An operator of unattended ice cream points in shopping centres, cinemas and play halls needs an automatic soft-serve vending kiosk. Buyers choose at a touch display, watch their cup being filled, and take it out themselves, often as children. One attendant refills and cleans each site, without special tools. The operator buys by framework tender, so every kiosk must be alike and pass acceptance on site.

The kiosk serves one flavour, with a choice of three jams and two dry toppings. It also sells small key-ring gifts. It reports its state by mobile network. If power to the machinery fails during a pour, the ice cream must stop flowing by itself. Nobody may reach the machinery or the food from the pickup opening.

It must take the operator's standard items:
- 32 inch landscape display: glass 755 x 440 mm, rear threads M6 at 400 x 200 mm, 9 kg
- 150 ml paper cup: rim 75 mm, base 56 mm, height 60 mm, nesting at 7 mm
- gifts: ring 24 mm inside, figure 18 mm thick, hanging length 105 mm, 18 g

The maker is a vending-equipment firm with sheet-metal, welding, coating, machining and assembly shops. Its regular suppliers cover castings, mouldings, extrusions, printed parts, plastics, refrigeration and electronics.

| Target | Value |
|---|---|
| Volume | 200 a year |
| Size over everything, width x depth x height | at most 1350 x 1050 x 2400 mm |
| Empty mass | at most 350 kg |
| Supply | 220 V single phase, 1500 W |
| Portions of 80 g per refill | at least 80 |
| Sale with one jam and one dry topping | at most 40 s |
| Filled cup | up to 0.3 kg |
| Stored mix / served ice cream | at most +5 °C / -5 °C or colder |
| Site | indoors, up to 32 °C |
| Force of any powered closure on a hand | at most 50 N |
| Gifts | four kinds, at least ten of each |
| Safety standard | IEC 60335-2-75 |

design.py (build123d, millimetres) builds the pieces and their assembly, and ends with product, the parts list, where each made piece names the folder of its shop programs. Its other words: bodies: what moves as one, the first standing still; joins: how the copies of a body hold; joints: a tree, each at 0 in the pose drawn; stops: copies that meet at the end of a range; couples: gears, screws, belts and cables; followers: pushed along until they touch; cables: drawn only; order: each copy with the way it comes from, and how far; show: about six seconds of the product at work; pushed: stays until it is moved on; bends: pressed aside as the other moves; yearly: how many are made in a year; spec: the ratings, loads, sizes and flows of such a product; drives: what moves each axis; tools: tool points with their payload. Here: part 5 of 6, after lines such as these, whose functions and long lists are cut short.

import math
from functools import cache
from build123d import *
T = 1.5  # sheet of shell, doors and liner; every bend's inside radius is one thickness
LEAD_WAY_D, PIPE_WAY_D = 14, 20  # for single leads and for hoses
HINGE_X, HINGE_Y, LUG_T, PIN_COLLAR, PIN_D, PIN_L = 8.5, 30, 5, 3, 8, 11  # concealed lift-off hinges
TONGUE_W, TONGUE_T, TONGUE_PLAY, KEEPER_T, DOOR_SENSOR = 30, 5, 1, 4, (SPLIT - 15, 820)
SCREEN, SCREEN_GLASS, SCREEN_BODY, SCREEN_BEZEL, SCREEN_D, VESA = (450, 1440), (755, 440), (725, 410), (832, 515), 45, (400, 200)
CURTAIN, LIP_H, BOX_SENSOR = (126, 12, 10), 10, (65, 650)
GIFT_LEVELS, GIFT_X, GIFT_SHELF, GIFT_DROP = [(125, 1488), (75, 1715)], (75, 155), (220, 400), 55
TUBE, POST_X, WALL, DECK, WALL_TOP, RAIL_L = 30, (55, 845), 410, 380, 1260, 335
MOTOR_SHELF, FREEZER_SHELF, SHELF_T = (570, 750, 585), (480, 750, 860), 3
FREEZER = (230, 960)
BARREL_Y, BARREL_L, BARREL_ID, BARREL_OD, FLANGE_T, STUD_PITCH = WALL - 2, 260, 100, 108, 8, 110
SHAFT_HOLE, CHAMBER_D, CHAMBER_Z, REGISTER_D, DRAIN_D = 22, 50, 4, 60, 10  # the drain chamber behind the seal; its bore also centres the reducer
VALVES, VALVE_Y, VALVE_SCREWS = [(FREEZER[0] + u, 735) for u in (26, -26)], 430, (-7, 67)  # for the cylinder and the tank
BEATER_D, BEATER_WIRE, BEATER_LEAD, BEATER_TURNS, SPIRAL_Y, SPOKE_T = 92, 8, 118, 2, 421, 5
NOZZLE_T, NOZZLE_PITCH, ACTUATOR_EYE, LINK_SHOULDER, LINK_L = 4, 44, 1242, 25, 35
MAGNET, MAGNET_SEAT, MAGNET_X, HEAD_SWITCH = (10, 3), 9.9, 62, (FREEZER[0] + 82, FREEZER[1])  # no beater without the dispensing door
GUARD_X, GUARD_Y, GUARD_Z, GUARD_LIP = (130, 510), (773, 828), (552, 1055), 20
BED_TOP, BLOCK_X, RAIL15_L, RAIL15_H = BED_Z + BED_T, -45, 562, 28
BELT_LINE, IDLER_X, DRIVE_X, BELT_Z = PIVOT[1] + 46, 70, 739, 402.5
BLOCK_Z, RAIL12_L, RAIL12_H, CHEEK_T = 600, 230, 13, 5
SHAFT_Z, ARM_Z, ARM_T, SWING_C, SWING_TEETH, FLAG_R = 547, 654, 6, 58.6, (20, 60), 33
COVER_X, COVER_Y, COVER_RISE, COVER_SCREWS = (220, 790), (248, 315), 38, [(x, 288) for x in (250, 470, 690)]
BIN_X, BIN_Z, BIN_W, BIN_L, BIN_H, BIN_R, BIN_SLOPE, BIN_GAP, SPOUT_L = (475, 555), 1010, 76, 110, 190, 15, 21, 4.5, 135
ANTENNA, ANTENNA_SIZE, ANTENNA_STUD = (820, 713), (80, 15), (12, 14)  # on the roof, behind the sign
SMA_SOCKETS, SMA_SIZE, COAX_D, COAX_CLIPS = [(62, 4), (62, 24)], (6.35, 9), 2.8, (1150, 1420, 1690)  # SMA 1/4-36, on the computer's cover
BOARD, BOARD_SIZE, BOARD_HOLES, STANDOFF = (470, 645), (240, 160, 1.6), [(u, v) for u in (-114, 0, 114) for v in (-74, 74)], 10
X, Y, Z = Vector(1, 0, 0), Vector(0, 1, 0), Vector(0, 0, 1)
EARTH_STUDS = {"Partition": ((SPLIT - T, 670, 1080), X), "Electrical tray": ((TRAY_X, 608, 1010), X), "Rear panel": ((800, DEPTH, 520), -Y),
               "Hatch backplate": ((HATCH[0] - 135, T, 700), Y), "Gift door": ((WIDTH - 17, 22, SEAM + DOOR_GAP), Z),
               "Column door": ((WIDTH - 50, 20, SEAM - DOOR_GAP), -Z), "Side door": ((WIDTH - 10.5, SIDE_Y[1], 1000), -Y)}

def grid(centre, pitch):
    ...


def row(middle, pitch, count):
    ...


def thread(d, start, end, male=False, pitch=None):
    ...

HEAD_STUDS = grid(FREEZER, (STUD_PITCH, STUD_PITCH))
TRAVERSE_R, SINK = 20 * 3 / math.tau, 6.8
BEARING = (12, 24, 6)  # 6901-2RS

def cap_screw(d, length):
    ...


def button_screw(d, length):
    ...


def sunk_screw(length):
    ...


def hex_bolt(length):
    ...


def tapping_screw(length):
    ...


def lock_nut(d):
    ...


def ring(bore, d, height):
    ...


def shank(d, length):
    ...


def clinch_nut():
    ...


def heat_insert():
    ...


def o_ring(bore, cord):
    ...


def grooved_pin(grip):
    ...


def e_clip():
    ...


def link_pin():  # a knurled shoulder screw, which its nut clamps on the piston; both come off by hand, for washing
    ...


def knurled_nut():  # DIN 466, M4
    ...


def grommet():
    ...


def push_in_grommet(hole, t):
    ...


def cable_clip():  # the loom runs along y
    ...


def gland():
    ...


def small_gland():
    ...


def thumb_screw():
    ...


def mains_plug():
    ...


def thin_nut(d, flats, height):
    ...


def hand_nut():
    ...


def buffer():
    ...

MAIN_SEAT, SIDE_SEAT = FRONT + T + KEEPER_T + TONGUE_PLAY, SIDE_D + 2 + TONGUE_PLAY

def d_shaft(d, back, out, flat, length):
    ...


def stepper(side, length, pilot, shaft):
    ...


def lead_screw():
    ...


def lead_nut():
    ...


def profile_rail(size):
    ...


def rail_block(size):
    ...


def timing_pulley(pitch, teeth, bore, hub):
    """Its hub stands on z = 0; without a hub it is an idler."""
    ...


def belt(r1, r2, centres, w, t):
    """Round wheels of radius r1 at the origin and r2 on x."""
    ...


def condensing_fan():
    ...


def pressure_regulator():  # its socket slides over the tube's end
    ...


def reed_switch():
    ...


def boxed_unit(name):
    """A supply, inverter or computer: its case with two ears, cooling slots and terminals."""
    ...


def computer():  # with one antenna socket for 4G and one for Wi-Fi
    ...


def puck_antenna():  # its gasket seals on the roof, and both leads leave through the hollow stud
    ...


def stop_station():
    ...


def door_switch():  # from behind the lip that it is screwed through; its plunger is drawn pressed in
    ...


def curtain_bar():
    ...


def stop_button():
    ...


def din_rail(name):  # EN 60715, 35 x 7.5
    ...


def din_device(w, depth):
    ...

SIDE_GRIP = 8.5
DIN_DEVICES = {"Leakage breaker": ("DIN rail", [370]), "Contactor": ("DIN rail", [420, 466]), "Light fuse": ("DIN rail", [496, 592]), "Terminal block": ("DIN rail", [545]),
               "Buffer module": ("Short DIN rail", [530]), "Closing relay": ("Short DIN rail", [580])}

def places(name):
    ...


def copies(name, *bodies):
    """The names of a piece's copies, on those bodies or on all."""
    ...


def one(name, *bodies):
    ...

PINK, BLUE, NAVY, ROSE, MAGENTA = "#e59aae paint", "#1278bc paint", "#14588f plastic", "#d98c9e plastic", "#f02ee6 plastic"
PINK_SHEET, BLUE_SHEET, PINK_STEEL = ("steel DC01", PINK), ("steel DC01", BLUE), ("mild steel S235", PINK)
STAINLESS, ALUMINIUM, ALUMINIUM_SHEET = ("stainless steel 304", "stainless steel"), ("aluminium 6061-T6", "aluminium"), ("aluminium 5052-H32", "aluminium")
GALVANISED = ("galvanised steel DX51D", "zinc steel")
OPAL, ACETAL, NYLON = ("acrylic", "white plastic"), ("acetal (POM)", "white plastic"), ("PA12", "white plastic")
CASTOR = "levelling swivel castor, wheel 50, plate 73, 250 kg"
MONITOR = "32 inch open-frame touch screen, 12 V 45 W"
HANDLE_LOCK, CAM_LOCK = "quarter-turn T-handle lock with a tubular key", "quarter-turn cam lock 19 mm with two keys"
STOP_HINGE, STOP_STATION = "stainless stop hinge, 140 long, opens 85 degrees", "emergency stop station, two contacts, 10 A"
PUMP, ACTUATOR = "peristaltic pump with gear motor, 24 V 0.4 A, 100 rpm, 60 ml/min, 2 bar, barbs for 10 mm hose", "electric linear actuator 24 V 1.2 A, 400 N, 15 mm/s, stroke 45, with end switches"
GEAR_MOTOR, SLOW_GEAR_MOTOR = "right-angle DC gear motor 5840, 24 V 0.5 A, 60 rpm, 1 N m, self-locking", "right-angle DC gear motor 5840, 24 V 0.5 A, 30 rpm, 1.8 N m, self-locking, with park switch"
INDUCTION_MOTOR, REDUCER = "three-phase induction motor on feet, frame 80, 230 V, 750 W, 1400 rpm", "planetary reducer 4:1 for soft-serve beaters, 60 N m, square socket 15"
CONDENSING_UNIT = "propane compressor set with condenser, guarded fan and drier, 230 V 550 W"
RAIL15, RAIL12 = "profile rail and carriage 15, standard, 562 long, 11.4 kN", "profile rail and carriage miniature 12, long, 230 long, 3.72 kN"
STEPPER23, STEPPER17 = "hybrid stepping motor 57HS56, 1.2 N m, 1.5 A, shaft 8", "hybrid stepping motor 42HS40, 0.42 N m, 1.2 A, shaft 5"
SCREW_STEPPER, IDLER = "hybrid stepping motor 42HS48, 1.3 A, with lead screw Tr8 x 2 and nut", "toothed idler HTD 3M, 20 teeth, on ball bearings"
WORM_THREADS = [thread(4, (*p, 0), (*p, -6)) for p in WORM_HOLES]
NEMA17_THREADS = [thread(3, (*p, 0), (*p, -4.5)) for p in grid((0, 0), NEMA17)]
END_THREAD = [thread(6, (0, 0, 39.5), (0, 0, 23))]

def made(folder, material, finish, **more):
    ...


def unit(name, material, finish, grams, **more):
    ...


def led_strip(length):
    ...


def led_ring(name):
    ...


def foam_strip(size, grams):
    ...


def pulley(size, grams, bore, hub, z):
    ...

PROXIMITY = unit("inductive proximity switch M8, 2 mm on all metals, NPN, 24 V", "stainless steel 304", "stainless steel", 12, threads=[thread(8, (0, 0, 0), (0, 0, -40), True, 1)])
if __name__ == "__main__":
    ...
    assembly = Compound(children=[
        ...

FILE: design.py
        *[place * pressure_regulator() for place in places("Pressure regulator")],  # Pressure regulator
        *[place * condensing_fan() for place in places("Condenser fan")],  # Condenser fan
        *[place * profile_rail(15) for place in places("Traverse rail")],  # Traverse rail
        *[place * rail_block(15) for place in places("Traverse carriage")],  # Traverse carriage
        *[place * profile_rail(12) for place in places("Lift rail")],  # Lift rail
        *[place * rail_block(12) for place in places("Lift carriage")],  # Lift carriage
        *[place * stepper(56.4, 56, 38.1, 8) for place in places("Traverse motor")],  # Traverse motor
        *[place * d_shaft(8, 52, 21, 3.5, 15) for place in places("Traverse motor shaft")],  # Traverse motor shaft
        *[place * stepper(42.3, 48, 22, 8) for place in places("Lift motor")],  # Lift motor
        *[place * lead_screw() for place in places("Lead screw")],  # Lead screw
        *[place * lead_nut() for place in places("Lead nut")],  # Lead nut
        *[place * stepper(42.3, 40, 22, 5) for place in places("Swing motor")],  # Swing motor
        *[place * d_shaft(5, 36, 24, 2, 15) for place in places("Swing motor shaft")],  # Swing motor shaft
        *[place * timing_pulley(3, 20, 8, 16) for place in places("Traverse pulley")],  # Traverse pulley
        *[place * timing_pulley(2, SWING_TEETH[0], 5, 13) for place in places("Small swing pulley")],  # Small swing pulley
        *[place * timing_pulley(2, SWING_TEETH[1], 12, 25) for place in places("Large swing pulley")],  # Large swing pulley
        *[place * timing_pulley(3, 20, 8.1, 0) for place in places("Idler")],  # Idler
        *[place * ring(5.1, 8, 14.5) for place in places("Idler axle")],  # Idler axle
        *[place * belt(TRAVERSE_R - 0.38, TRAVERSE_R - 0.38, DRIVE_X - IDLER_X, 9, 1.35) for place in places("Traverse belt")],  # Traverse belt
        *[place * belt(*[teeth / math.pi - 0.25 for teeth in SWING_TEETH[::-1]], SWING_C, 6, 0.7) for place in places("Swing belt")],  # Swing belt
        *[place * ring(BEARING[0], 15.8, BEARING[2]) for place in places("Bearing inner ring")],  # Bearing inner ring
        *[place * ring(16.2, *BEARING[1:]) for place in places("Bearing outer ring")],  # Bearing outer ring
        *[place * buffer() for place in places("Buffer")],  # Buffer
        *[place * shank(8, 40) for place in places("Home sensor")],  # Home sensor
        *[place * shank(8, 40) for place in places("Lift sensor")],  # Lift sensor
        *[place * shank(8, 40) for place in places("Swing sensor")],  # Swing sensor
        *[place * shank(8, 40) for place in places("Speed sensor")],  # Speed sensor
        *[place * shank(8, 40) for place in places("Hatch sensor")],  # Hatch sensor
        *[place * shank(8, 40) for place in places("Photo sensor")],  # Photo sensor
        *[place * curtain_bar() for place in places("Light curtain")],  # Light curtain
        *[place * shank(8, 145) for place in places("Mix probe")],  # Mix probe
        *[place * shank(5, 70) for place in places("Cylinder probe")],  # Cylinder probe
        *[place * reed_switch() for place in places("Head switch")],  # Head switch
        *[place * ring(0, *MAGNET) for place in places("Head magnet")],  # Head magnet
        *[place * door_switch() for place in places("Door sensor")],  # Door sensor
        *[place * thin_nut(12, 18, 6) for place in places("Door sensor nut")],  # Door sensor nut
        *[place * boxed_unit("Motion supply") for place in places("Motion supply")],  # Motion supply
        *[place * boxed_unit("Light supply") for place in places("Light supply")],  # Light supply
        *[place * boxed_unit("Inverter") for place in places("Inverter")],  # Inverter
        *[place * computer() for place in places("Computer")],  # Computer
        *[place * puck_antenna() for place in places("Antenna")],  # Antenna
        *[place * thin_nut(12, 18, 6) for place in places("Antenna nut")],  # Antenna nut
        *[place * stop_station() for place in places("Stop station")],  # Stop station
        *[place * stop_button() for place in places("Stop button")],  # Stop button
        *[place * din_rail("DIN rail") for place in places("DIN rail")],  # DIN rail
        *[place * din_rail("Short DIN rail") for place in places("Short DIN rail")],  # Short DIN rail
        *[place * din_device(36, 74) for place in places("Leakage breaker")],  # Leakage breaker
        *[place * din_device(36, 66) for place in places("Contactor")],  # Contactor
        *[place * din_device(18, 66) for place in places("Light fuse")],  # Light fuse
        *[place * din_device(72, 66) for place in places("Buffer module")],  # Buffer module
        *[place * din_device(18, 66) for place in places("Closing relay")],  # Closing relay
        *[place * din_device(72, 48) for place in places("Terminal block")],  # Terminal block
        *[place * gland() for place in places("Cord gland")],  # Cord gland
        *[place * thin_nut(20, 26, 5) for place in places("Gland nut")],  # Gland nut
        *[place * small_gland() for place in places("Sign gland")],  # Sign gland
        *[place * thin_nut(12, 17, 5) for place in places("Sign gland nut")],  # Sign gland nut
        *[place * grommet() for place in places("Grommet")],  # Grommet
        *[place * push_in_grommet(LEAD_WAY_D, T) for place in places("Lead grommet")],  # Lead grommet
        *[place * push_in_grommet(PIPE_WAY_D, T) for place in places("Pipe grommet")],  # Pipe grommet
        *[place * hand_nut() for place in places("Hand nut")],  # Hand nut
        *[place * shank(8, 100) for place in places("Door stud")],  # Door stud
        *[place * ring(0, 4, 15) for place in places("Stud")],  # Stud
        *[place * ring(0, 4, 15) for place in places("Earth stud")],  # Earth stud
        *[place * lock_nut(4) for place in places("Earth nut")],  # Earth nut
        *[place * cable_clip() for place in places("Cable clip")],  # Cable clip
        *[place * mains_plug() for place in places("Mains plug")],  # Mains plug
        *[place * ring(5.2, 8.5, 6) for place in places("Stop spacer")],  # Stop spacer
        *[place * ring(3, 4.2, STANDOFF) for place in places("Standoff")],  # Standoff
        *[place * o_ring(100, 2.5) for place in places("Door O-ring")],  # Door O-ring
        *[place * o_ring(21.5, 2.5) for place in places("Piston O-ring")],  # Piston O-ring
        *[place * o_ring(25, 2.5) for place in places("Outlet O-ring")],  # Outlet O-ring
        *[place * grooved_pin(SIDE_GRIP) for place in places("Pivot pin")],  # Pivot pin
        *[place * link_pin() for place in places("Link pin")],  # Link pin
        *[place * knurled_nut() for place in places("Link nut")],  # Link nut
        *[place * e_clip() for place in places("Pivot clip")],  # Pivot clip
        *[place * ring(4, 7.1, T + BIN_GAP) for place in places("Bin spacer")],  # Bin spacer
        *[place * ring(6.2, 12, 3) for place in places("Pivot washer")],  # Pivot washer
        *[place * ring(4.3, 12, 1) for place in places("Tongue washer")],  # Tongue washer
        *[place * ring(5.3, 15, 1.2) for place in places("Arm washer")],  # Arm washer
        *[place * ring(6.6, 28, 3) for place in places("End washer")],  # End washer
        *[place * ring(4.3, 8, 1) for place in places("Earth lug")],  # Earth lug
        *[place * ring(12.05, 16, 1) for place in places("Shim")],  # Shim
        *[place * cap_screw(4, 16) for place in places("Traverse rail screw")],  # Traverse rail screw
        *[place * cap_screw(5, 12) for place in places("Traverse motor screw")],  # Traverse motor screw
        *[place * cap_screw(4, 12) for place in places("Idler screw")],  # Idler screw
        *[place * cap_screw(5, 20) for place in places("Axle screw")],  # Axle screw
        *[place * cap_screw(6, 20) for place in places("Bed bolt")],  # Bed bolt
        *[place * cap_screw(4, 10) for place in places("Saddle screw")],  # Saddle screw
        *[place * cap_screw(5, 16) for place in places("Column screw")],  # Column screw
        *[place * cap_screw(4, 20) for place in places("Mount screw")],  # Mount screw
        *[place * cap_screw(3, 12) for place in places("Lift motor screw")],  # Lift motor screw
        *[place * cap_screw(3, 8) for place in places("Lift rail screw")],  # Lift rail screw
        *[place * cap_screw(5, 14) for place in places("Stop screw")],  # Stop screw
        *[place * sunk_screw(8) for place in places("Carriage screw")],  # Carriage screw
        *[place * cap_screw(4, 12) for place in places("Cheek screw")],  # Cheek screw
        *[place * cap_screw(3, 12) for place in places("Lead nut screw")],  # Lead nut screw
        *[place * cap_screw(3, 12) for place in places("Housing screw")],  # Housing screw
        *[place * cap_screw(3, 8) for place in places("Hood screw")],  # Hood screw
        *[place * cap_screw(3, 14) for place in places("Swing motor screw")],  # Swing motor screw
        *[place * cap_screw(3, 8) for place in places("Flag screw")],  # Flag screw
        *[place * cap_screw(4, 45) for place in places("Cover screw")],  # Cover screw
        *[place * cap_screw(4, 45) for place in places("Belt cover screw")],  # Belt cover screw
        *[place * lock_nut(4) for place in places("Cover nut")],  # Cover nut
        *[place * cap_screw(8, 60) for place in places("Actuator screw")],  # Actuator screw
        *[place * cap_screw(6, 16) for place in places("End screw")],  # End screw
        *[place * button_screw(3, 12) for place in places("Rack screw")],  # Rack screw
        *[place * button_screw(4, 16) for place in places("Pane screw")],  # Pane screw
        *[place * button_screw(4, 16) for place in places("Sign screw")],  # Sign screw
        *[place * button_screw(6, 12) for place in places("Sign bolt")],  # Sign bolt
        *[place * button_screw(6, 10) for place in places("Flange screw")],  # Flange screw
        *[place * button_screw(4, 6) for place in places("Valve screw")],  # Valve screw
        *[place * button_screw(4, 12) for place in places("Nozzle screw")],  # Nozzle screw
        *[place * button_screw(4, 8) for place in places("Gear motor screw")],  # Gear motor screw
        *[place * button_screw(4, 6) for place in places("Auger motor screw")],  # Auger motor screw
        *[place * button_screw(4, 6) for place in places("Feeder motor screw")],  # Feeder motor screw
        *[place * button_screw(3, 6) for place in places("Board screw")],  # Board screw
        *[place * button_screw(3, 4) for place in places("Gate screw")],  # Gate screw
        *[place * button_screw(3, 6) for place in places("Curtain screw")],  # Curtain screw
        *[place * button_screw(4, 10) for place in places("Chain screw")],  # Chain screw
        *[place * button_screw(6, 12) for place in places("Screen screw")],  # Screen screw
        *[place * button_screw(4, 12) for place in places("Trim screw")],  # Trim screw
        *[place * button_screw(4, 10) for place in places("Block screw")],  # Block screw
        *[place * button_screw(4, 20) for place in places("Guide screw")],  # Guide screw
        *[place * button_screw(4, 12) for place in places("Tongue screw")],  # Tongue screw
        *[place * button_screw(5, 10) for place in places("Arm screw")],  # Arm screw
        *[place * hex_bolt(16) for place in places("Castor bolt")],  # Castor bolt
        *[place * hex_bolt(30) for place in places("Reducer bolt")],  # Reducer bolt
        *[place * hex_bolt(16) for place in places("Foot bolt")],  # Foot bolt
        *[place * hex_bolt(25) for place in places("Motor bolt")],  # Motor bolt
        *[place * hex_bolt(16) for place in places("Condenser bolt")],  # Condenser bolt
        *[place * tapping_screw(9.5) for place in places("Liner screw")],  # Liner screw
        *[place * tapping_screw(9.5) for place in places("Rear screw")],  # Rear screw
        *[place * tapping_screw(9.5) for place in places("Duct screw")],  # Duct screw
        *[place * tapping_screw(9.5) for place in places("Switch screw")],  # Switch screw
        *[place * tapping_screw(9.5) for place in places("Mains guard screw")],  # Mains guard screw
        *[place * tapping_screw(13) for place in places("Dropper screw")],  # Dropper screw
        *[place * thumb_screw() for place in places("Bin screw")],  # Bin screw
        *[place * tapping_screw(9.5) for place in places("Bracket screw")],  # Bracket screw
        *[place * tapping_screw(13) for place in places("Pump screw")],  # Pump screw
        *[place * button_screw(4, 8) for place in places("Pump plate screw")],  # Pump plate screw
        *[place * tapping_screw(9.5) for place in places("Shelf screw")],  # Shelf screw
        *[place * tapping_screw(9.5) for place in places("Tray screw")],  # Tray screw
        *[place * tapping_screw(9.5) for place in places("Unit screw")],  # Unit screw
        *[place * tapping_screw(9.5) for place in places("Stop station screw")],  # Stop station screw
        *[place * ring(4.5, 10, GUARD_Y[0] - FREEZER_SHELF[1]) for place in places("Guard spacer")],  # Guard spacer
        *[place * ring(4.5, 8, COVER_RISE) for place in places("Belt cover spacer")],  # Belt cover spacer
        *[place * button_screw(4, 30) for place in places("Guard screw")],  # Guard screw
        *[place * clinch_nut() for place in places("Guard nut")],  # Guard nut
        *[place * clinch_nut() for place in places("Pump plate nut")],  # Pump plate nut
        *[place * tapping_screw(9.5) for place in places("Guard cover screw")],  # Guard cover screw
        *[place * tapping_screw(19) for place in places("Clamp screw")],  # Clamp screw
        *[place * lock_nut(6) for place in places("Sign nut")],  # Sign nut
        *[place * lock_nut(6) for place in places("Bed nut")],  # Bed nut
        *[place * lock_nut(8) for place in places("Foot nut")],  # Foot nut
        *[place * lock_nut(8) for place in places("Motor nut")],  # Motor nut
        *[place * lock_nut(8) for place in places("Condenser nut")],  # Condenser nut
        *[place * lock_nut(4) for place in places("Stud nut")],  # Stud nut
        *[place * thin_nut(8, 13, 4) for place in places("Probe nut")],  # Probe nut
        *[place * thin_nut(8, 13, 4) for place in places("Speed sensor nut")],  # Speed sensor nut
        *[place * thin_nut(8, 13, 4) for place in places("Home sensor nut")],  # Home sensor nut
        *[place * thin_nut(8, 13, 4) for place in places("Photo sensor nut")],  # Photo sensor nut
        *[place * thin_nut(8, 13, 4) for place in places("Hatch sensor nut")],  # Hatch sensor nut
        *[place * thin_nut(8, 13, 4) for place in places("Lift sensor nut")],  # Lift sensor nut
        *[place * thin_nut(8, 13, 4) for place in places("Swing sensor nut")],  # Swing sensor nut
        *[place * heat_insert() for place in places("Hub insert")],  # Hub insert
        *[place * shank(4, 6) for place in places("Hub set screw")],  # Hub set screw
        *[place * shank(4, 4) for place in places("Pulley set screw")],  # Pulley set screw
    ])

# Set screws, and the screws on pulleys, tongues, arm and carrier, go in with thread locker.
PIECES = {
    "Plinth": made("plinth", *PINK_SHEET),
    "Base beam": made("base_beam", *PINK_STEEL),
    "Castor pad": made("castor_pad", *PINK_STEEL),
    "Left wall": made("left_wall", *PINK_SHEET),
    "Right wall": made("right_wall", *PINK_SHEET),
    "Roof": made("roof", *PINK_SHEET),
    "Header": made("header", *PINK_SHEET),
    "Partition": made("partition", *PINK_SHEET),
    "Rear panel": made("rear_panel", *PINK_SHEET),
    "Bay back": made("bay_back", *PINK_SHEET),
    "Mains guard": made("mains_guard", *GALVANISED),
    "Gift chute": made("gift_chute", *PINK_SHEET),
    "Wall post": made("wall_post", *PINK_STEEL),
    "Rear post": made("rear_post", *PINK_STEEL),
    "Deck leg": made("deck_leg", *PINK_STEEL),
    "Side rail": made("side_rail", *PINK_STEEL),
    "Bearer": made("bearer", *PINK_STEEL),
    "Motor shelf": made("motor_shelf", *PINK_STEEL),
    "Freezer shelf": made("freezer_shelf", *PINK_STEEL),
    "Liner": made("liner", *STAINLESS),
    "Drip tray": made("drip_tray", *STAINLESS),
    "Air duct": made("air_duct", *GALVANISED),
    "Main door": made("main_door", *PINK_SHEET),
    "Main door rim": made("main_door_rim", *PINK_SHEET),
    "Door stiffener": made("door_stiffener", *PINK_STEEL),
    "Gift door": made("gift_door", *BLUE_SHEET),
    "Gift door rim": made("gift_door_rim", *BLUE_SHEET),
    "Column door": made("column_door", *BLUE_SHEET),
    "Side door": made("side_door", *PINK_SHEET),
    "Hinge stile": made("hinge_stile", *PINK_STEEL),
    "Side jamb": made("side_jamb", *PINK_STEEL),
    "Hinge bracket": made("hinge_bracket", *PINK_STEEL),
    "Hinge pin": made("hinge_pin", *PINK_STEEL),
    "Hinge lug": made("hinge_lug", *PINK_STEEL),
    "Lift stop": made("lift_stop", *PINK_STEEL),
    "Door catch": made("door_catch", "mild steel S235", BLUE),
    "Pivot plate": made("pivot_plate", *PINK_STEEL),
    "Side keeper": made("side_keeper", *PINK_SHEET),
    "Main keeper": made("main_keeper", *PINK_STEEL),
    "Main tongue": made("main_tongue", *STAINLESS),
    "Side tongue": made("side_tongue", *STAINLESS),
    "Screen rail": made("screen_rail", *PINK_SHEET),
    "Screen diffuser": made("screen_diffuser", *OPAL),
    "Screen bezel": made("screen_bezel", "acrylic", NAVY),
    "Window diffuser": made("window_diffuser", *OPAL),
    "Window bezel": made("window_bezel", "acrylic", NAVY),
    "Window pane": made("window_pane", "acrylic", "#3a2820 clear"),
    "Hatch diffuser": made("hatch_diffuser", *OPAL),
    "Hatch bezel": made("hatch_bezel", "acrylic", ROSE),
    "Port diffuser": made("port_diffuser", *OPAL),
    "Port bezel": made("port_bezel", "acrylic", ROSE),
    "Gift pane": made("gift_pane", "acrylic", "clear"),
    "Side diffuser": made("side_diffuser", *OPAL),
    "Side bezel": made("side_bezel", "acrylic", "#1b3550 plastic"),
    "Side pane": made("side_pane", "acrylic", "#f5925c plastic"),
    "Short light block": made("short_light_block", "acrylic", "#ffe2fa plastic"),
    "Long light block": made("long_light_block", "acrylic", "#ffe2fa plastic"),
    "Emblem": made("emblem", "acrylic", "#b4ecfa plastic"),
    "Sign stand": made("sign_stand", *PINK_SHEET),
    "Sign back": made("sign_back", "acrylic", "#6c7088 plastic"),
    "Sign left light": made("sign_left_light", "acrylic", MAGENTA),
    "Sign cone light": made("sign_cone_light", "acrylic", MAGENTA),
    "Sign right light": made("sign_right_light", "acrylic", MAGENTA),
    "Hatch backplate": made("hatch_backplate", *PINK_SHEET),
    "Shutter": made("shutter", "aluminium 5052-H32", "#d9d5da paint"),
    "Delivery box": made("delivery_box", *STAINLESS),
    "Inner gate": made("inner_gate", *ALUMINIUM_SHEET),
    "Hatch guide": made("hatch_guide", *ACETAL),
    "Rack": made("rack", *ACETAL),
    "Hatch pinion": made("hatch_pinion", *NYLON),
    "Hatch bridge": made("hatch_bridge", *ALUMINIUM_SHEET),
    "Gift flap": made("gift_flap", *STAINLESS),
    "Gift shelf": made("gift_shelf", *PINK_SHEET),
    "Feeder hub": made("feeder_hub", *STAINLESS),
    "Feeder rod": made("feeder_rod", *STAINLESS),
    "Feeder spiral": made("feeder_spiral", *STAINLESS),
    "Cylinder": made("cylinder", *STAINLESS),
    "Front flange": made("front_flange", *STAINLESS, threads=[thread(8, (x, WALL + T, z), (x, WALL + T + FLANGE_T, z)) for x, z in HEAD_STUDS]),
    "Cylinder back": made("cylinder_back", *STAINLESS),
    "Feed neck": made("feed_neck", *STAINLESS),
    "Feed tube": made("feed_tube", *STAINLESS),
    "Tank trough": made("tank_trough", *STAINLESS),
    "Tank end": made("tank_end", *STAINLESS),
    "Tank lid": made("tank_lid", *STAINLESS),
    "Freezer bracket": made("freezer_bracket", *STAINLESS),
    "Belt guard": made("belt_guard", *GALVANISED),
    "Guard cover": made("guard_cover", *GALVANISED),
    "Evaporator": made("evaporator", "copper", "copper"),
    "Tank loop": made("tank_loop", "copper", "copper"),
    "Foam jacket": made("foam_jacket", "foam", "#e8dcae plastic"),
    "Beater shaft": made("beater_shaft", *STAINLESS),
    "Beater spiral": made("beater_spiral", *STAINLESS),
    "Beater spoke": made("beater_spoke", *STAINLESS),
    "Scraper blade": made("scraper_blade", *ACETAL),
    "Dispensing door": made("dispensing_door", *ACETAL),
    "Piston": made("piston", *ACETAL),
    "Seal retainer": made("seal_retainer", *ACETAL),
    "Star nozzle": made("star_nozzle", *ACETAL),
    "Actuator post": made("actuator_post", *ALUMINIUM),
    "Traverse bed": made("traverse_bed", *ALUMINIUM),
    "Belt cover": made("belt_cover", *STAINLESS),
    "Chain trough": made("chain_trough", *STAINLESS),
    "Chain bracket": made("chain_bracket", *STAINLESS),
    "Idler plate": made("idler_plate", *STAINLESS),
    "Saddle": made("saddle", *ALUMINIUM),
    "Belt clamp": made("belt_clamp", *NYLON),
    "Column": made("column", *ALUMINIUM),
    "Lift mount": made("lift_mount", *ALUMINIUM),
    "Lift cheek": made("lift_cheek", *ALUMINIUM),
    "Lift plate": made("lift_plate", *ALUMINIUM),
    "Pivot housing": made("pivot_housing", *ALUMINIUM),
    "Pivot shaft": made("pivot_shaft", *STAINLESS),
    "Bearing spacer": made("bearing_spacer", *ALUMINIUM),
    "Swing flag": made("swing_flag", *STAINLESS),
    "Cup arm": made("cup_arm", *STAINLESS),
    "Drip hood": made("drip_hood", *NYLON),
    "Dropper bracket": made("dropper_bracket", *ALUMINIUM_SHEET),
    "Dropper base": made("dropper_base", *NYLON),
    "Ring gear": made("ring_gear", *NYLON),
    "Separator cam": made("separator_cam", *NYLON),
    "Dropper cover": made("dropper_cover", *NYLON),
    "Cup tube": made("cup_tube", "acrylic", "clear"),
    "Bin trough": made("bin_trough", *STAINLESS),
    "Bin back": made("bin_back", *STAINLESS),
    "Bin front": made("bin_front", *STAINLESS),
    "Bin spout": made("bin_spout", *STAINLESS),
    "Bin lid": made("bin_lid", *STAINLESS),
    "Topping auger": made("topping_auger", *NYLON),
    "Funnel": made("funnel", *STAINLESS),
    "Topping bracket": made("topping_bracket", *STAINLESS),
    "Jam nozzle": made("jam_nozzle", *STAINLESS),
    "Pump plate": made("pump_plate", *GALVANISED),
    "Electrical tray": made("electrical_tray", *GALVANISED),
    "Motion board": made("motion_board", "FR4", "green"),
    "Castor plate": unit(CASTOR, "steel", "zinc steel", 200),
    "Castor body": unit(CASTOR, "aluminium", "#d8d4c0 paint", 470),
    "Castor wheel": unit(CASTOR, "PA6", "#4a4a4a plastic", 60),
    "Screen": unit(MONITOR, "steel", "black paint", 8500, threads=[thread(6, (x, SCREEN_D, z), (x, SCREEN_D - 12, z)) for x, z in grid((0, 0), VESA)]),
    "Screen glass": unit(MONITOR, "glass", "#9fb0aa plastic", 700),
    "Main lock": unit(HANDLE_LOCK, "zinc", "chrome", 200, threads=[thread(19, (0, 0, 0), (0, 0, MAIN_SEAT - 4), True, 1)]),
    "Lock handle": unit(HANDLE_LOCK, "zinc", "chrome", 150, threads=[thread(4, (0, 0, MAIN_SEAT + TONGUE_T - 0.2), (0, 0, MAIN_SEAT - 7))]),
    "Side lock": unit(CAM_LOCK, "zinc", "chrome", 25, threads=[thread(19, (0, 0, 0), (0, 0, SIDE_SEAT - 2), True, 1)]),
    "Lock plug": unit(CAM_LOCK, "brass", "chrome", 20, threads=[thread(4, (0, 0, SIDE_SEAT + TONGUE_T - 0.2), (0, 0, SIDE_SEAT - 7))]),
    "Keys": unit(CAM_LOCK, "ABS", "#2438a8 plastic", 15),
    "Lock nut": unit("panel nut M19 x 1", "steel", "zinc steel", 5, threads=[thread(19, (0, 0, 0), (0, 0, 4), pitch=1)]),
    "Flap hinge": unit(STOP_HINGE, "stainless steel 304", "stainless steel", 40),
    "Flap leaf": unit(STOP_HINGE, "stainless steel 304", "stainless steel", 32),
    "LED strip 50": led_strip(50),
    "LED strip 100": led_strip(100),
    "LED strip 300": led_strip(300),
    "LED ring screen": led_ring("Screen"),
    "LED ring window": led_ring("Window"),
    "LED ring hatch": led_ring("Hatch"),
    "LED ring port": led_ring("Port"),
    "LED ring side": led_ring("Side"),
    "Label holder": unit("self-adhesive price label holder 56 x 28", "PVC", "#b9b9b0 plastic", 8),
    "Insect screen": unit("self-adhesive insect mesh 360 x 270", "PA6", "black plastic", 15),
    "Edge seal": foam_strip("6 x 5.5, 2540 long", 12),
    "Latch seal": foam_strip("8 x 14, 1692 long", 28),
    "Sill seal": foam_strip("8 x 4, 859 long", 4),
    "Safety lip": unit("self-adhesive soft EPDM edge lip, 10 high, 168 long", "rubber", "black rubber", 8),
    "Key ring": unit("key ring with a figure", "PVC", "#e8683a plastic", 18),
    "Cup": unit("paper cup, 150 ml, rim 75", "card", "white plastic", 4, prop=True),
    "Cup stack": unit("stack of 90 paper cups, 150 ml", "card", "white plastic", 360, prop=True),
    "Jam bottle": unit("jam bottle, 1.5 litres", "PP", "#f0ece4 plastic", 110),
    "Jam pump": unit(PUMP, "PA6", "#dfe3e6 plastic", 260),
    "Pump rotor": unit(PUMP, "acetal", "black plastic", 15),
    "Gear motor": unit(GEAR_MOTOR, "zinc alloy", "zinc alloy", 390, threads=WORM_THREADS),
    "Gear motor shaft": unit(GEAR_MOTOR, "steel", "steel", 18),
    "Feeder motor": unit(SLOW_GEAR_MOTOR, "zinc alloy", "zinc alloy", 390, threads=WORM_THREADS),
    "Feeder motor shaft": unit(SLOW_GEAR_MOTOR, "steel", "steel", 18),
    "Actuator": unit(ACTUATOR, "aluminium", "aluminium", 520),
    "Actuator rod": unit(ACTUATOR, "stainless steel 304", "stainless steel", 70),
    "Beater motor": unit(INDUCTION_MOTOR, "aluminium", "#1f6470 paint", 8600),
    "Beater motor shaft": unit(INDUCTION_MOTOR, "steel C45", "steel", 880, threads=END_THREAD),
    "Reducer": unit(REDUCER, "aluminium", "grey paint", 2600),
    "Reducer input": unit(REDUCER, "steel", "steel", 260, threads=END_THREAD),
    "Reducer output": unit(REDUCER, "steel", "steel", 400),
    "Small V-pulley": unit("V-belt pulley A 80, bore 19 with keyway", "cast iron", "blackened steel", 580),
    "Large V-pulley": unit("V-belt pulley A 160, bore 19 with keyway", "cast iron", "blackened steel", 1800),
    "V-belt": unit("V-belt A42, 13 x 8, inside length 1067", "rubber", "black rubber", 115, flexible=True),
    "Shaft seal": unit("silicone bell seal for a 20 mm beater shaft, 44 x 19", "silicone", "#c85a3c plastic", 6),
    "Drain nipple": unit("hose nipple M10 x 1 for 7 mm hose", "stainless steel 304", "stainless steel", 8, threads=[thread(DRAIN_D, (0, 0, 0), (0, 0, -8), True)]),
    "Condenser": unit(CONDENSING_UNIT, "zinc steel", "zinc steel", 8350),
    "Compressor": unit(CONDENSING_UNIT, "mild steel S235", "black paint", 11000),
    "Liquid line": unit(CONDENSING_UNIT, "copper", "copper", 220),
    "Solenoid valve": unit("refrigerant solenoid valve on a foot, 6 mm, shut without current, coil 24 V 8 W", "brass", "brass", 260, threads=[thread(4, (0, 0, v), (0, 4, v)) for v in VALVE_SCREWS]),
    "Expansion valve": unit("thermostatic expansion valve for propane, 6 mm", "brass", "brass", 110),
    "Pressure regulator": unit("evaporating pressure regulator for propane, 8 mm, set to -4 C", "brass", "brass", 330),
    "Condenser fan": unit(CONDENSING_UNIT, "aluminium", "aluminium", 140),
    "Traverse rail": unit(RAIL15, "bearing steel", "ground steel", 815),
    "Traverse carriage": unit(RAIL15, "bearing steel", "ground steel", 180, threads=[thread(4, (*p, RAIL15_H), (*p, RAIL15_H - 5)) for p in grid((0, 0), (26, 26))]),
    "Lift rail": unit(RAIL12, "bearing steel", "ground steel", 150),
    "Lift carriage": unit(RAIL12, "bearing steel", "ground steel", 54, threads=[thread(3, (*p, RAIL12_H), (*p, RAIL12_H - 3.5)) for p in grid((0, 0), (20, 20))]),
    "Traverse motor": unit(STEPPER23, "steel", "black paint", 660),
    "Traverse motor shaft": unit(STEPPER23, "steel", "steel", 40),
    "Lift motor": unit(SCREW_STEPPER, "steel", "black paint", 350, threads=NEMA17_THREADS),
    "Lead screw": unit(SCREW_STEPPER, "stainless steel 304", "stainless steel", 115),
    "Lead nut": unit(SCREW_STEPPER, "brass", "brass", 14),
    "Swing motor": unit(STEPPER17, "steel", "black paint", 270, threads=NEMA17_THREADS),
    "Swing motor shaft": unit(STEPPER17, "steel", "steel", 10),
    "Traverse pulley": pulley("HTD 3M, 20 teeth, 9 mm belt, bore 8", 10, 8, 16, 3.75),
    "Small swing pulley": pulley("GT2, 20 teeth, 6 mm belt, bore 5", 5, 5, 13, 3.5),
    "Large swing pulley": pulley("GT2, 60 teeth, 6 mm belt, bore 12", 31, 12, 25, 3.5),
    "Idler": unit(IDLER, "aluminium", "aluminium", 9),
    "Idler axle": unit(IDLER, "steel", "steel", 4),
    "Traverse belt": unit("timing belt HTD 3M, 9 wide, 1398 long", "rubber", "black rubber", 30, flexible=True),
    "Swing belt": unit("timing belt GT2, 6 wide, endless, 200 long", "rubber", "black rubber", 1.5, flexible=True),
    "Bearing inner ring": {"bought": "BEARING 6901"},
    "Bearing outer ring": {"bought": "BEARING 6901"},
    "Buffer": unit("rubber buffer 16 x 20 with an M4 stud", "rubber", "black rubber", 7, threads=[thread(4, (0, 0, 0), (0, 0, -7), True)]),
    "Home sensor": PROXIMITY,
    "Lift sensor": PROXIMITY,
    "Swing sensor": PROXIMITY,
    "Speed sensor": PROXIMITY,
    "Hatch sensor": PROXIMITY,
    "Photo sensor": {**PROXIMITY, "bought": "infrared photoelectric sensor M8, range set to 450 mm at most, NPN, 24 V"},
    "Light curtain": unit("bar of a light curtain pair, 16 beams over 126, NPN, 24 V", "PC", "black plastic", 18,
                          threads=[thread(3, (u, 0, 0), (u, 0, 6)) for u in row(0, CURTAIN[0] - 26, 2)]),
    "Mix probe": {**PROXIMITY, "bought": "level and NTC temperature probe M8 x 145", "grams": 40},
    "Cylinder probe": unit("NTC temperature probe 5 x 70", "stainless steel 304", "stainless steel", 6),
    "Head switch": unit("magnetic safety switch, 24 V 0.5 A, closes within 15 mm", "PA6", "red plastic", 15),
    "Head magnet": {"bought": "MAGNET 10x3"},
    "Door sensor": unit("door interlock switch M12 with plunger, without service position, two contacts, 10 A", "PA6 V0", "black plastic", 40, threads=[thread(12, (0, 0, 9), (0, 0, 0), True, 1)]),
    "Door sensor nut": {"bought": "ISO4035 M12x1"},
    "Motion supply": unit("enclosed power supply 230 V to 24 V, 350 W", "aluminium", "aluminium", 760),
    "Light supply": unit("enclosed power supply 230 V to 12 V, 150 W", "aluminium", "aluminium", 480),
    "Inverter": unit("frequency inverter 230 V, 0.75 kW", "PC-ABS V0", "dark grey plastic", 1100),
    "Computer": unit("Android computer with 4G and Wi-Fi, 12 V 10 W", "aluminium", "black paint", 450),
    "Antenna": unit("screw-mount puck antenna for 4G and Wi-Fi, 80 x 15, M12 x 1 stud with gasket, two 2 m RG174 leads with SMA and RP-SMA plugs", "ABS", "black plastic", 110,
                    threads=[thread(ANTENNA_STUD[0], (0, 0, 0), (0, 0, -ANTENNA_STUD[1]), True, 1)]),
    "Antenna nut": {"bought": "ISO4035 M12x1"},
    "Stop station": unit(STOP_STATION, "PC V0", "yellow plastic", 130),
    "Stop button": unit(STOP_STATION, "PC V0", "red plastic", 25),
    "DIN rail": unit("top-hat rail 35 x 7.5, 290 long", "steel", "zinc steel", 95),
    "Short DIN rail": unit("top-hat rail 35 x 7.5, 130 long", "steel", "zinc steel", 43),
    "Leakage breaker": unit("residual-current circuit breaker C16, 30 mA, 230 V", "PA6 V0", "white plastic", 210),
    "Contactor": unit("modular contactor 25 A, coil 24 V", "PA6 V0", "light grey plastic", 190),
    "Light fuse": unit("rail fuse holder with a 6.3 A fuse", "PA6 V0", "light grey plastic", 55),
    "Buffer module": unit("capacitor buffer module 24 V, 2 A for 10 s", "PA6 V0", "light grey plastic", 290),
    "Closing relay": unit("rail relay, two changeover contacts 8 A, coil 24 V", "PA6 V0", "light grey plastic", 65),
    "Terminal block": unit("rail terminal block with earth bar, 8 ways, 32 A", "PA6 V0", "grey plastic", 120),
    "Cord gland": unit("cable gland M20", "PA6", "black plastic", 12, threads=[thread(20, (0, 0, 0), (0, 0, -9), True, 1.5)]),
    "Gland nut": unit("gland nut M20", "PA6", "black plastic", 2, threads=[thread(20, (0, 0, 0), (0, 0, 5), pitch=1.5)]),
    "Sign gland": {"bought": "GLAND M12"},
    "Sign gland nut": unit("gland nut M12", "PA6", "black plastic", 1, threads=[thread(12, (0, 0, 0), (0, 0, 5), pitch=1.5)]),
    "Grommet": unit("rubber grommet for a 40 mm hole", "rubber", "black rubber", 5),
    "Lead grommet": unit("push-in rubber grommet for a 14 mm hole", "rubber", "black rubber", 1),
    "Pipe grommet": unit("push-in rubber grommet for a 20 mm hole", "rubber", "black rubber", 2.5),
    "Hand nut": unit("star knob M8, through", "PA6", "black plastic", 25, threads=[thread(8, (0, 0, 0), (0, 0, 25))]),
    "Door stud": {"bought": "ROD M8x100", "material": "stainless steel 304"},
    "Stud": {"bought": "STUD M4x15"},
    "Earth stud": {"bought": "STUD M4x15"},
    "Earth nut": {"bought": "ISO10511 M4"},
    "Cable clip": unit("self-adhesive wire saddle for 20 mm looms", "PA6", "white plastic", 4),
    "Mains plug": unit("moulded earthed mains plug, 16 A 250 V", "PVC", "black plastic", 45),
    "Stop spacer": unit("steel spacer 5.2 x 8.5 x 6", "steel", "zinc steel", 1.6),
    "Standoff": {"bought": "STANDOFF M3x10"},
    "Door O-ring": {"bought": "ORING 100x2.5", "material": "silicone"},
    "Piston O-ring": {"bought": "ORING 21.5x2.5", "material": "silicone"},
    "Outlet O-ring": {"bought": "ORING 25x2.5", "material": "silicone"},
    "Pivot pin": unit("grooved clevis pin 6 x 11.5", "steel", "zinc steel", 4),

    "Link pin": unit("knurled shoulder screw 6 x 25, M4", "stainless steel 304", "stainless steel", 12, threads=[thread(4, (0, 0, -LINK_SHOULDER), (0, 0, -LINK_L), True)]),
    "Link nut": {"bought": "DIN466 M4", "finish": "stainless steel"},
    "Pivot clip": {"bought": "DIN6799 5"},
    "Bin spacer": {"bought": "STANDOFF M4x6"},
    "Pivot washer": unit("nylon spacer 6.2 x 12 x 3", "PA6", "white plastic", 0.3),
    "Tongue washer": unit("large washer ISO 7093 M4", "steel", "zinc steel", 0.8),
    "Arm washer": unit("large washer ISO 7093 M5", "stainless steel 304", "stainless steel", 1.5),
    "End washer": unit("shaft end washer 6.6 x 28 x 3", "steel", "zinc steel", 14),
    "Earth lug": unit("ring terminal M4 for the earth wire", "copper", "copper", 0.3),
    "Shim": unit("shim ring 12 x 16 x 1", "steel", "steel", 0.7),
    "Traverse rail screw": {"bought": "ISO4762 M4x16"},
    "Traverse motor screw": {"bought": "ISO4762 M5x12"},
    "Idler screw": {"bought": "ISO4762 M4x12"},
    "Axle screw": {"bought": "ISO4762 M5x20"},
    "Bed bolt": {"bought": "ISO4762 M6x20"},
    "Saddle screw": {"bought": "ISO4762 M4x10"},
    "Column screw": {"bought": "ISO4762 M5x16"},
    "Mount screw": {"bought": "ISO4762 M4x20"},
    "Lift motor screw": {"bought": "ISO4762 M3x12"},
    "Lift rail screw": {"bought": "ISO4762 M3x8"},
    "Stop screw": {"bought": "ISO4762 M5x14"},
    "Carriage screw": {"bought": "ISO10642 M3x8"},
    "Cheek screw": {"bought": "ISO4762 M4x12"},
    "Lead nut screw": {"bought": "ISO4762 M3x12"},
    "Housing screw": {"bought": "ISO4762 M3x12"},
    "Hood screw": {"bought": "ISO4762 M3x8"},
    "Swing motor screw": {"bought": "ISO4762 M3x14"},
    "Flag screw": {"bought": "ISO4762 M3x8"},
    "Cover screw": {"bought": "ISO4762 M4x45"},
    "Belt cover screw": {"bought": "ISO4762 M4x45"},
    "Cover nut": {"bought": "ISO10511 M4"},
    "Actuator screw": {"bought": "ISO4762 M8x60"},
    "End screw": {"bought": "ISO4762 M6x16"},
    "Rack screw": {"bought": "ISO7380 M3x12"},  # low heads, which pass the delivery box's lips
    "Pane screw": {"bought": "ISO7380 M4x16"},
    "Sign screw": {"bought": "ISO7380 M4x16"},
    "Sign bolt": {"bought": "ISO7380 M6x12"},
    "Flange screw": {"bought": "ISO7380 M6x10"},
    "Valve screw": {"bought": "ISO7380 M4x6"},
    "Nozzle screw": {"bought": "ISO7380 M4x12", "finish": "stainless steel"},
    "Gear motor screw": {"bought": "ISO7380 M4x8"},
    "Auger motor screw": {"bought": "ISO7380 M4x6"},
    "Feeder motor screw": {"bought": "ISO7380 M4x6"},
    "Board screw": {"bought": "ISO7380 M3x6"},
    "Gate screw": {"bought": "ISO7380 M3x4"},
    "Curtain screw": {"bought": "ISO7380 M3x6"},
    "Chain screw": {"bought": "ISO7380 M4x10"},
    "Screen screw": {"bought": "ISO7380 M6x12"},
    "Trim screw": {"bought": "ISO7380 M4x12"},
    "Block screw": {"bought": "ISO7380 M4x10"},
    "Guide screw": {"bought": "ISO7380 M4x20"},
    "Tongue screw": {"bought": "ISO7380 M4x12"},
    "Arm screw": {"bought": "ISO7380 M5x10"},
    "Castor bolt": {"bought": "ISO4017 M8x16"},
    "Reducer bolt": {"bought": "ISO4017 M8x30"},
    "Foot bolt": {"bought": "ISO4017 M8x16"},
    "Motor bolt": {"bought": "ISO4017 M8x25"},
    "Condenser bolt": {"bought": "ISO4017 M8x16"},
    "Liner screw": {"bought": "TAPPING 4.2x9.5"},
    "Rear screw": {"bought": "TAPPING 4.2x9.5"},
    "Duct screw": {"bought": "TAPPING 4.2x9.5"},
    "Switch screw": {"bought": "TAPPING 4.2x9.5"},
    "Mains guard screw": {"bought": "TAPPING 4.2x9.5"},
    "Dropper screw": {"bought": "TAPPING 4.2x13"},
    "Bin screw": unit("knurled thumb screw M4 x 8, high, DIN 464", "stainless steel 304", "stainless steel", 8, threads=[thread(4, (0, 0, 0), (0, 0, -8), True)]),
    "Bracket screw": {"bought": "TAPPING 4.2x9.5"},
    "Pump screw": {"bought": "TAPPING 4.2x13"},
    "Pump plate screw": {"bought": "ISO7380 M4x8"},
    "Shelf screw": {"bought": "TAPPING 4.2x9.5"},
    "Tray screw": {"bought": "TAPPING 4.2x9.5"},
    "Unit screw": {"bought": "TAPPING 4.2x9.5"},
    "Stop station screw": {"bought": "TAPPING 4.2x9.5"},
    "Guard spacer": unit("steel spacer 4.5 x 10 x 23", "steel", "zinc steel", 11),
    "Belt cover spacer": unit("aluminium spacer 4.5 x 8 x 38", "aluminium", "aluminium", 3.5),
    "Guard screw": {"bought": "ISO7380 M4x30"},
    "Guard nut": {"bought": "CLINCH M4"},
    "Pump plate nut": {"bought": "CLINCH M4"},
    "Guard cover screw": {"bought": "TAPPING 4.2x9.5"},
    "Clamp screw": {"bought": "TAPPING 4.2x19"},
    "Sign nut": {"bought": "ISO7040 M6"},
    "Bed nut": {"bought": "ISO7040 M6"},
    "Foot nut": {"bought": "ISO7040 M8"},
    "Motor nut": {"bought": "ISO7040 M8"},
    "Condenser nut": {"bought": "ISO7040 M8"},
    "Stud nut": {"bought": "ISO10511 M4"},
    "Probe nut": {"bought": "ISO4035 M8x1", "finish": "stainless steel"},
    "Speed sensor nut": {"bought": "ISO4035 M8x1"},
    "Home sensor nut": {"bought": "ISO4035 M8x1"},
    "Photo sensor nut": {"bought": "ISO4035 M8x1"},
    "Hatch sensor nut": {"bought": "ISO4035 M8x1"},
    "Lift sensor nut": {"bought": "ISO4035 M8x1"},
    "Swing sensor nut": {"bought": "ISO4035 M8x1"},
    "Hub insert": {"bought": "INSERT M4x4"},
    "Hub set screw": {"bought": "ISO4026 M4x6"},
    "Pulley set screw": {"bought": "ISO4026 M4x4"},
}

# ---------------------------------------------------------------- Joins and order of assembly

def join(how, name, other, *bodies):
    """Every copy of name to one copy."""
    return [[copy, other, how] for copy in copies(name, *bodies)]


def paired(how, names, others):
    return [[a, b, how] for a, b in zip(names, others)]


def stuck(name, body, hosts):
    return paired("glue", copies(name, body), [f"{host}-1" for host in hosts])


RAILS, SHELVES = copies("Side rail"), copies("Gift shelf")
JOINS = [
    # MAG welds of the cabinet and frame; show faces are laser welded
    *[[f"{name}-1", "Plinth-1", "weld"] for name in ("Left wall", "Right wall", "Partition")],
    *[j for name in ("Base beam", "Deck leg", "Wall post", "Rear post") for j in join("weld", name, "Plinth-1")],
    *paired("weld", copies("Castor pad"), ["Base beam-1", "Base beam-1", "Base beam-2", "Base beam-2"]),
    *paired("weld", RAILS, copies("Wall post") * 3), *paired("weld", RAILS, copies("Deck leg") + copies("Rear post") * 2),
    *join("weld", "Deck leg", "Bearer-1"), *paired("weld", RAILS, ["Bearer-2"] * 2 + ["Motor shelf-1"] * 2 + ["Freezer shelf-1"] * 2),
    *[[f"{name}-1", "Roof-1", "weld"] for name in ("Left wall", "Right wall", "Partition")], *join("weld", "Header", "Roof-1"),
    ["Gift chute-1", "Partition-1", "weld"], ["Gift chute-1", "Right wall-1", "weld"], ["Side keeper-1", "Right wall-1", "weld"],
    ["Main keeper-1", "Partition-1", "weld"], ["Door stiffener-1", "Main door-1", "weld"], ["Bay back-1", "Right wall-1", "weld"], ["Bay back-1", "Partition-1", "weld"],
    ["Side jamb-1", "Right wall-1", "weld"], *join("weld", "Pivot plate", "Side jamb-1"), *paired("weld", copies("Hinge stile"), ["Left wall-1", "Right wall-1"]),
    *[j for name in ("Hinge bracket", "Lift stop") for j in paired("weld", copies(name), ["Hinge stile-1"] * 3 + ["Hinge stile-2"] * 4)], *paired("weld", copies("Hinge pin"), copies("Hinge bracket")),
    ["Main door rim-1", "Main door-1", "weld"], ["Gift door rim-1", "Gift door-1", "weld"], *join("weld", "Screen rail", "Main door-1"), ["Gift flap-1", "Flap leaf-1", "weld"],
    *paired("weld", copies("Hinge lug"), ["Main door rim-1"] * 3 + ["Gift door rim-1"] * 2 + ["Column door-1"] * 2), *paired("weld", copies("Door catch"), ["Gift door-1", "Column door-1"]),
    ["Hatch backplate-1", "Main door-1", "weld"], *join("press", "Stud", "Hatch backplate-1"), *paired("press", copies("Earth stud"), [f"{name}-1" for name in EARTH_STUDS]),
    # TIG welds and solder of the food side
    *[[f"{name}-1", "Cylinder-1", "weld"] for name in ("Front flange", "Cylinder back", "Feed neck")], *join("weld", "Tank end", "Tank trough-1"),
    ["Feed neck-1", "Tank trough-1", "weld"], ["Tank end-1", "Front flange-1", "weld"], ["Freezer bracket-1", "Tank trough-1", "weld"], ["Freezer bracket-1", "Cylinder back-1", "weld"],
    *join("weld", "Door stud", "Front flange-1"), ["Evaporator-1", "Cylinder-1", "solder"], ["Tank loop-1", "Tank trough-1", "solder"],
    ["Foam jacket-1", "Tank trough-1", "overmould"],
    *paired("solder", copies("Expansion valve"), copies("Solenoid valve")), ["Pressure regulator-1", "Tank loop-1", "solder"],
    ["Cylinder probe-1", "Foam jacket-1", "glue"],
    *join("weld", "Beater spoke", "Beater shaft-1"), *join("weld", "Beater spoke", "Beater spiral-1"),
    *[j for a, b in (("back", "trough"), ("front", "trough"), ("spout", "front")) for j in paired("weld", copies(f"Bin {a}"), copies(f"Bin {b}"))],
    ["Chain trough-1", "Liner-1", "weld"], ["Funnel-1", "Topping bracket-1", "weld"], *join("weld", "Jam nozzle", "Topping bracket-1"),
    *paired("weld", copies("Feeder hub"), copies("Feeder rod")), *paired("weld", copies("Feeder spiral"), copies("Feeder rod")),
    # Solvent cement on acrylic, and the tape that strips and labels come with
    *[[f"{name} bezel-1", f"{name} diffuser-1", "glue"] for name in ("Screen", "Window", "Hatch", "Port", "Side")],
    *[[f"Sign {name} light-1", "Sign back-1", "glue"] for name in ("left", "cone", "right")],
    *stuck("LED strip 300", "frame", ["Sign stand", "Gift chute", "Liner"]), *stuck("LED strip 100", "frame", ["Sign stand"] * 2),
    *[j for name in ("ring screen", "ring window", "ring hatch", "strip 50", "strip 100") for j in join("glue", f"LED {name}", "Main door-1", "main door")],
    ["LED ring port-1", "Gift door-1", "glue"], ["LED ring side-1", "Right wall-1", "glue"], ["Safety lip-1", "Shutter-1", "glue"],
    ["Edge seal-1", "Left wall-1", "glue"], ["Edge seal-1", "Header-1", "glue"], ["Latch seal-1", "Partition-1", "glue"], ["Sill seal-1", "Plinth-1", "glue"],
    *stuck("Insect screen", "frame", ["Rear panel", "Rear panel", "Left wall"]), *paired("glue", copies("Label holder"), [s for s in SHELVES for x in GIFT_X]), ["Gift pane-1", "Gift door-1", "glue"],
    *stuck("Cable clip", "frame", ["Right wall"] * 3 + ["Partition"] * len(COAX_CLIPS)),
    *[j for body, host in (("main door", "Main door"), ("traverse", "Column")) for j in join("glue", "Cable clip", f"{host}-1", body)],
    # Pressed, snapped and loose
    ["Shaft seal-1", "Beater shaft-1", "press"], *join("press", "Bearing outer ring", "Pivot housing-1"), *join("press", "Standoff", "Electrical tray-1"),
    *paired("press", copies("Guard nut"), ["Motor shelf-1"] * 2 + ["Freezer shelf-1"] * 2), *join("press", "Pump plate nut", "Motor shelf-1"),
    ["Seal retainer-1", "Star nozzle-1", "rests"], ["Head magnet-1", "Dispensing door-1", "press"],
    *join("press", "Bin spacer", "Liner-1"), ["Hub insert-1", "Hatch pinion-1", "press"],
    *[j for name, (rail, spots) in DIN_DEVICES.items() for j in join("snap", name, f"{rail}-1")],
    ["Drip tray-1", "Liner-1", "rests"], ["Tank lid-1", "Tank trough-1", "rests"], ["Feed tube-1", "Feed neck-1", "rests"], *paired("rests", copies("Bin lid"), copies("Bin trough")),
    *join("rests", "Jam bottle", "Plinth-1"), ["Cup tube-1", "Dropper cover-1", "rests"],
]


def put(names, way=Z, travel=60):
    names = copies(names) if isinstance(names, str) and names[0] != "@" else [names] if isinstance(names, str) else names
    return [{"put": names, "from": list(way), "travel": travel}]


def bring(names, *path):
    return [{"put": put(names)[0]["put"], "path": [list(move) for move in path]}]


def wound(name, how="wound"):
    return [{"put": copies(name), "in_place": how}]


def fit(name, *bodies, travel=30, only=slice(None), via=(), **more):
    """Screws, nuts and the like come along their own axes; via is the way out of the cabinet from there."""
    ways = {}
    for copy in copies(name, *bodies)[only]:
        way = places(name)[int(copy.rpartition("-")[2]) - 1].z_axis.direction
        ways.setdefault(tuple(round(v, 3) + 0.0 for v in way), []).append(copy)
    return [{**step, **more} for way, names in ways.items() for step in (bring(names, Vector(way) * travel, *via) if via else put(names, way, travel))]


def group(name, *steps):
    return [{"group": name, "steps": [s for step in steps for s in step]}]


def both(*names, on=()):
    return [copy for name in names for copy in copies(name, *on)]


def lights_on(name):
    return [light for light, host, how in JOINS if light.startswith("LED") and host == f"{name}-1"]


def trim(name, out=-Y):
    return put(f"LED ring {name.lower()}", out, 10) + group(f"{name} trim", put(f"{name} diffuser"), put(f"{name} bezel", out, 10)) + put(f"@{name} trim", out, 30)


def hang(door, x, angle):
    """A door goes on its pins only when it stands open."""
    return [{**bring(f"@{door}", Z * (PIN_L + 1), X * math.copysign(120, angle))[0], "turn": {"at": [x, HINGE_Y, 0], "axis": [0, 0, 1], "angle": angle}}]


def lock(body, barrel, way):
    return put(both(*barrel), way, 70) + fit("Lock nut", body, travel=50)


def tongue(body, name, *via, travel=40):
    return fit(name, travel=travel, via=via) + fit("Tongue washer", body, travel=travel, via=via) + fit("Tongue screw", body, travel=travel, via=via)


def earth(name):
    """A sheet's stud comes from behind, its lug and nut from the front."""
    k, way = list(EARTH_STUDS).index(name) + 1, EARTH_STUDS[name][1]
    return put([f"Earth stud-{k}"], -way, 20) + put([f"Earth lug-{k}"], way, 20) + put([f"Earth nut-{k}"], way, 20)


def gift_level(k):
    bodies, mine = [f"feeder {2 * k + 1}", f"feeder {2 * k + 2}"], slice(2 * k, 2 * k + 2)
    screws = [s for body in bodies for s in group(body, put(copies("Feeder rod", body)), put(copies("Feeder hub", body), Y, 20), put(copies("Feeder spiral", body), -Y, 350))]
    return screws + group(f"gift level {k + 1}", put([SHELVES[k]]), *[put([motor, one("Feeder motor shaft", body)], Y, 30) for motor, body in zip(copies("Feeder motor")[mine], bodies)],
                          fit("Feeder motor screw", only=slice(8 * k, 8 * k + 8), travel=10), *[bring(f"@{body}", -Y * 14, -Z * 120) for body in bodies], fit("Hub set screw", *bodies, travel=10),
                          put(copies("Label holder")[mine], -Y, 10), bring(copies("Key ring")[mine], Z * 8, -Y * 30)) + put(f"@gift level {k + 1}", -Y, 620)


ORDER = [
    # The welded cabinet
    *put("Plinth"), *put("Base beam", -Z), *put("Castor pad", -Z), *put(both("Deck leg", "Wall post", "Rear post")),
    *put(RAILS[0::2], -X), *put(RAILS[1::2], X), *put("Bearer"), *group("motor shelf", put("Motor shelf"), fit("Guard nut", only=slice(2)), fit("Pump plate nut")), *put("@motor shelf"),
    *group("freezer shelf", put("Freezer shelf"), fit("Guard nut", only=slice(2, None))), *put("@freezer shelf"), *group("partition", put("Partition"), put("Main keeper", Y, 10), earth("Partition")), *put("@partition", X), *put("Gift chute", X), *put("Left wall", -X),
    *group("right wall", put("Right wall"), put("Side jamb", -X, 30), put("Pivot plate", -X, 30), put("Side keeper", -X, 30)), *put("@right wall", X, 120), *put("Roof"), *put(["Header-1"], -Y), *put(["Header-2"], Y), *put("Bay back", Y),
    *put("Hinge stile", -Y), *put("Hinge bracket", -Y), *put("Hinge pin", Z, 10), *put("Lift stop", -Y), *fit("Insect screen", only=slice(2, None), travel=35, via=[-Y * 600]),
    # Freezer
    *group("trough", put("Tank trough"), put("Tank loop", -Z, 130)),
    *group("freezer", put("Cylinder"), put("Front flange", -Y, 30), fit("Door stud"), put("Evaporator", Y, 250), put("Cylinder back", Y, 20), put("Feed neck", Z, 20), put("@trough", Z, 20),
           put(["Tank end-1"], Z, 200), put(["Tank end-2"], Y, 20), put("Freezer bracket", Y, 80),
           put("Foam jacket", -Z, 400),
           put("Cylinder probe", X, 80), put("Pressure regulator", X, 15), fit("Drain nipple"), put(both("Reducer", "Reducer input", "Reducer output"), Y, 30), fit("Reducer bolt")),
    # Castors, liner and machinery
    *[s for k in range(1, 5) for s in put([f"Castor {part}-{k}" for part in ("plate", "body", "wheel")], -Z, 30)], *fit("Castor bolt", travel=20),
    *group("pumps", put("Pump plate"), *[put([f"Jam pump-{k}", f"Pump rotor-{k}"], -Y, 80) for k in (1, 2, 3)], fit("Pump screw")), *bring("@pumps", -Y * 80, Z * 60, -Y * 600), *fit("Pump plate screw"),
    *group("liner", put("Liner"), put("Chain trough", Z, 10), put("Bin spacer", Y, 10), put(copies("Lead grommet")[:4], -Y, 10), put(copies("Pipe grommet", "frame"), -Y, 10)),
    *put("@liner", -Y, 450), *fit("Liner screw"), *wound("Grommet", "opened"), *bring(["Lead grommet-5"], -X * 100, -Y * 250),
    *put(both("Condenser", "Compressor", "Liquid line", "Condenser fan"), Y, 520), *fit("Condenser bolt"), *fit("Condenser nut"), *put("Air duct", Y, 100), *fit("Duct screw"),
    *[s for k in (1, 2) for s in group(f"valve {k}", put([f"Solenoid valve-{k}"]), put([f"Expansion valve-{k}"], Z, 15)) + put(f"@valve {k}", Y, 450)], *fit("Valve screw"), *put("Head switch", -Y, 30), *fit("Switch screw"),
    *put(both("Beater motor", "Beater motor shaft"), Y, 330), *fit("Motor bolt", travel=60), *fit("Motor nut", only=slice(2), travel=14, via=[-X * 40, Y * 300]), *fit("Motor nut", only=slice(2, None), travel=14, via=[X * 40, Y * 300]),
    *put(["Photo sensor-1"], -Y, 50), *fit("Photo sensor nut", only=slice(1), travel=40), *fit("Photo sensor nut", only=slice(1, 2), travel=42, via=[-Z * 45, Y * 450]),
    *put("@freezer", Y, 450), *fit("Foot bolt"), *fit("Foot nut", travel=45), *fit("Flange screw"),
    *group("guard", put("Belt guard"), put("Speed sensor", Y, 70), fit("Speed sensor nut")), *fit("Guard spacer"), *put("@guard", Y, 100), *fit("Guard screw", travel=90),
    *put(both("Large V-pulley", "Small V-pulley"), Y, 80), *fit("End washer"), *fit("End screw"), *wound("V-belt"), *put("Guard cover", Y, 30), *fit("Guard cover screw"),
    *put("Feed tube", Z, 220), *group("tank lid", put("Tank lid"), put("Mix probe", Z, 180), fit("Probe nut", travel=160)), *put("@tank lid", Z, 170),
    *group("beater", put("Beater shaft"), *[put([spoke], -Y, 280) for spoke in copies("Beater spoke")[::-1]], [{**put("Beater spiral", -Y, 280)[0], "lead": BEATER_LEAD, "at": [FREEZER[0], SPIRAL_Y, FREEZER[1]]}],
           *[put([blade], -place.x_axis.direction, 40) for blade, place in zip(copies("Scraper blade"), places("Scraper blade"))], put("Shaft seal", Y, 80)), *put("@beater", -Y, 340),
    *group("piston", put("Piston"), wound("Piston O-ring", "opened")),
    *group("dispensing door", put("Dispensing door"), fit("Head magnet", travel=10), put("Door O-ring", Y, 15), put("Outlet O-ring", -Z, 25), put("Seal retainer", -Z, 25),
           put("Star nozzle", -Z, 10), fit("Nozzle screw"), put("@piston", Z, 140)),  # the nozzle stops the piston before its O-ring reaches the port
    *put("@dispensing door", -Y, 110), *fit("Hand nut"),
    *put(both("Actuator", "Actuator rod"), Z, 40), *put("Actuator post", X, 40), *fit("Actuator screw", travel=70), *fit("Link pin", travel=45), *fit("Link nut"),
    # Cup carrier
    *group("lift head", put("Lift plate"), put("Pivot housing", Z, 20), fit("Housing screw"), put(["Bearing outer ring-1", "Bearing inner ring-1"], -Z, 15), put("Bearing spacer", Z, 60),
           put(["Bearing outer ring-2", "Bearing inner ring-2"], Z, 15),
           put("Pivot shaft", Z, 90), put("Shim", -Z, 25), put("Large swing pulley", -Z, 25), fit("Hub set screw", "swing", travel=10), put(both("Swing motor", "Swing motor shaft"), Z, 40), fit("Swing motor screw"),
           put("Small swing pulley", -Z, 25), fit("Pulley set screw", "swing drive", travel=10), wound("Swing belt"), put("Swing sensor", Z, 40), fit("Swing sensor nut"), put("Swing flag", -Z, 10), fit("Flag screw"),
           put("Drip hood", Z, 140), fit("Hood screw", travel=70), put("Cup arm", Z, 10), fit("Arm washer"), fit("Arm screw")),
    *group("lift drive", put(both("Lift motor", "Lead screw", "Lead nut")), put("Lift mount", Z, 320), fit("Lift motor screw")),
    *group("column", put("Saddle"), put("Column", Z, 10), fit("Column screw"), put("Belt clamp", -Z, 10), fit("Clamp screw")),
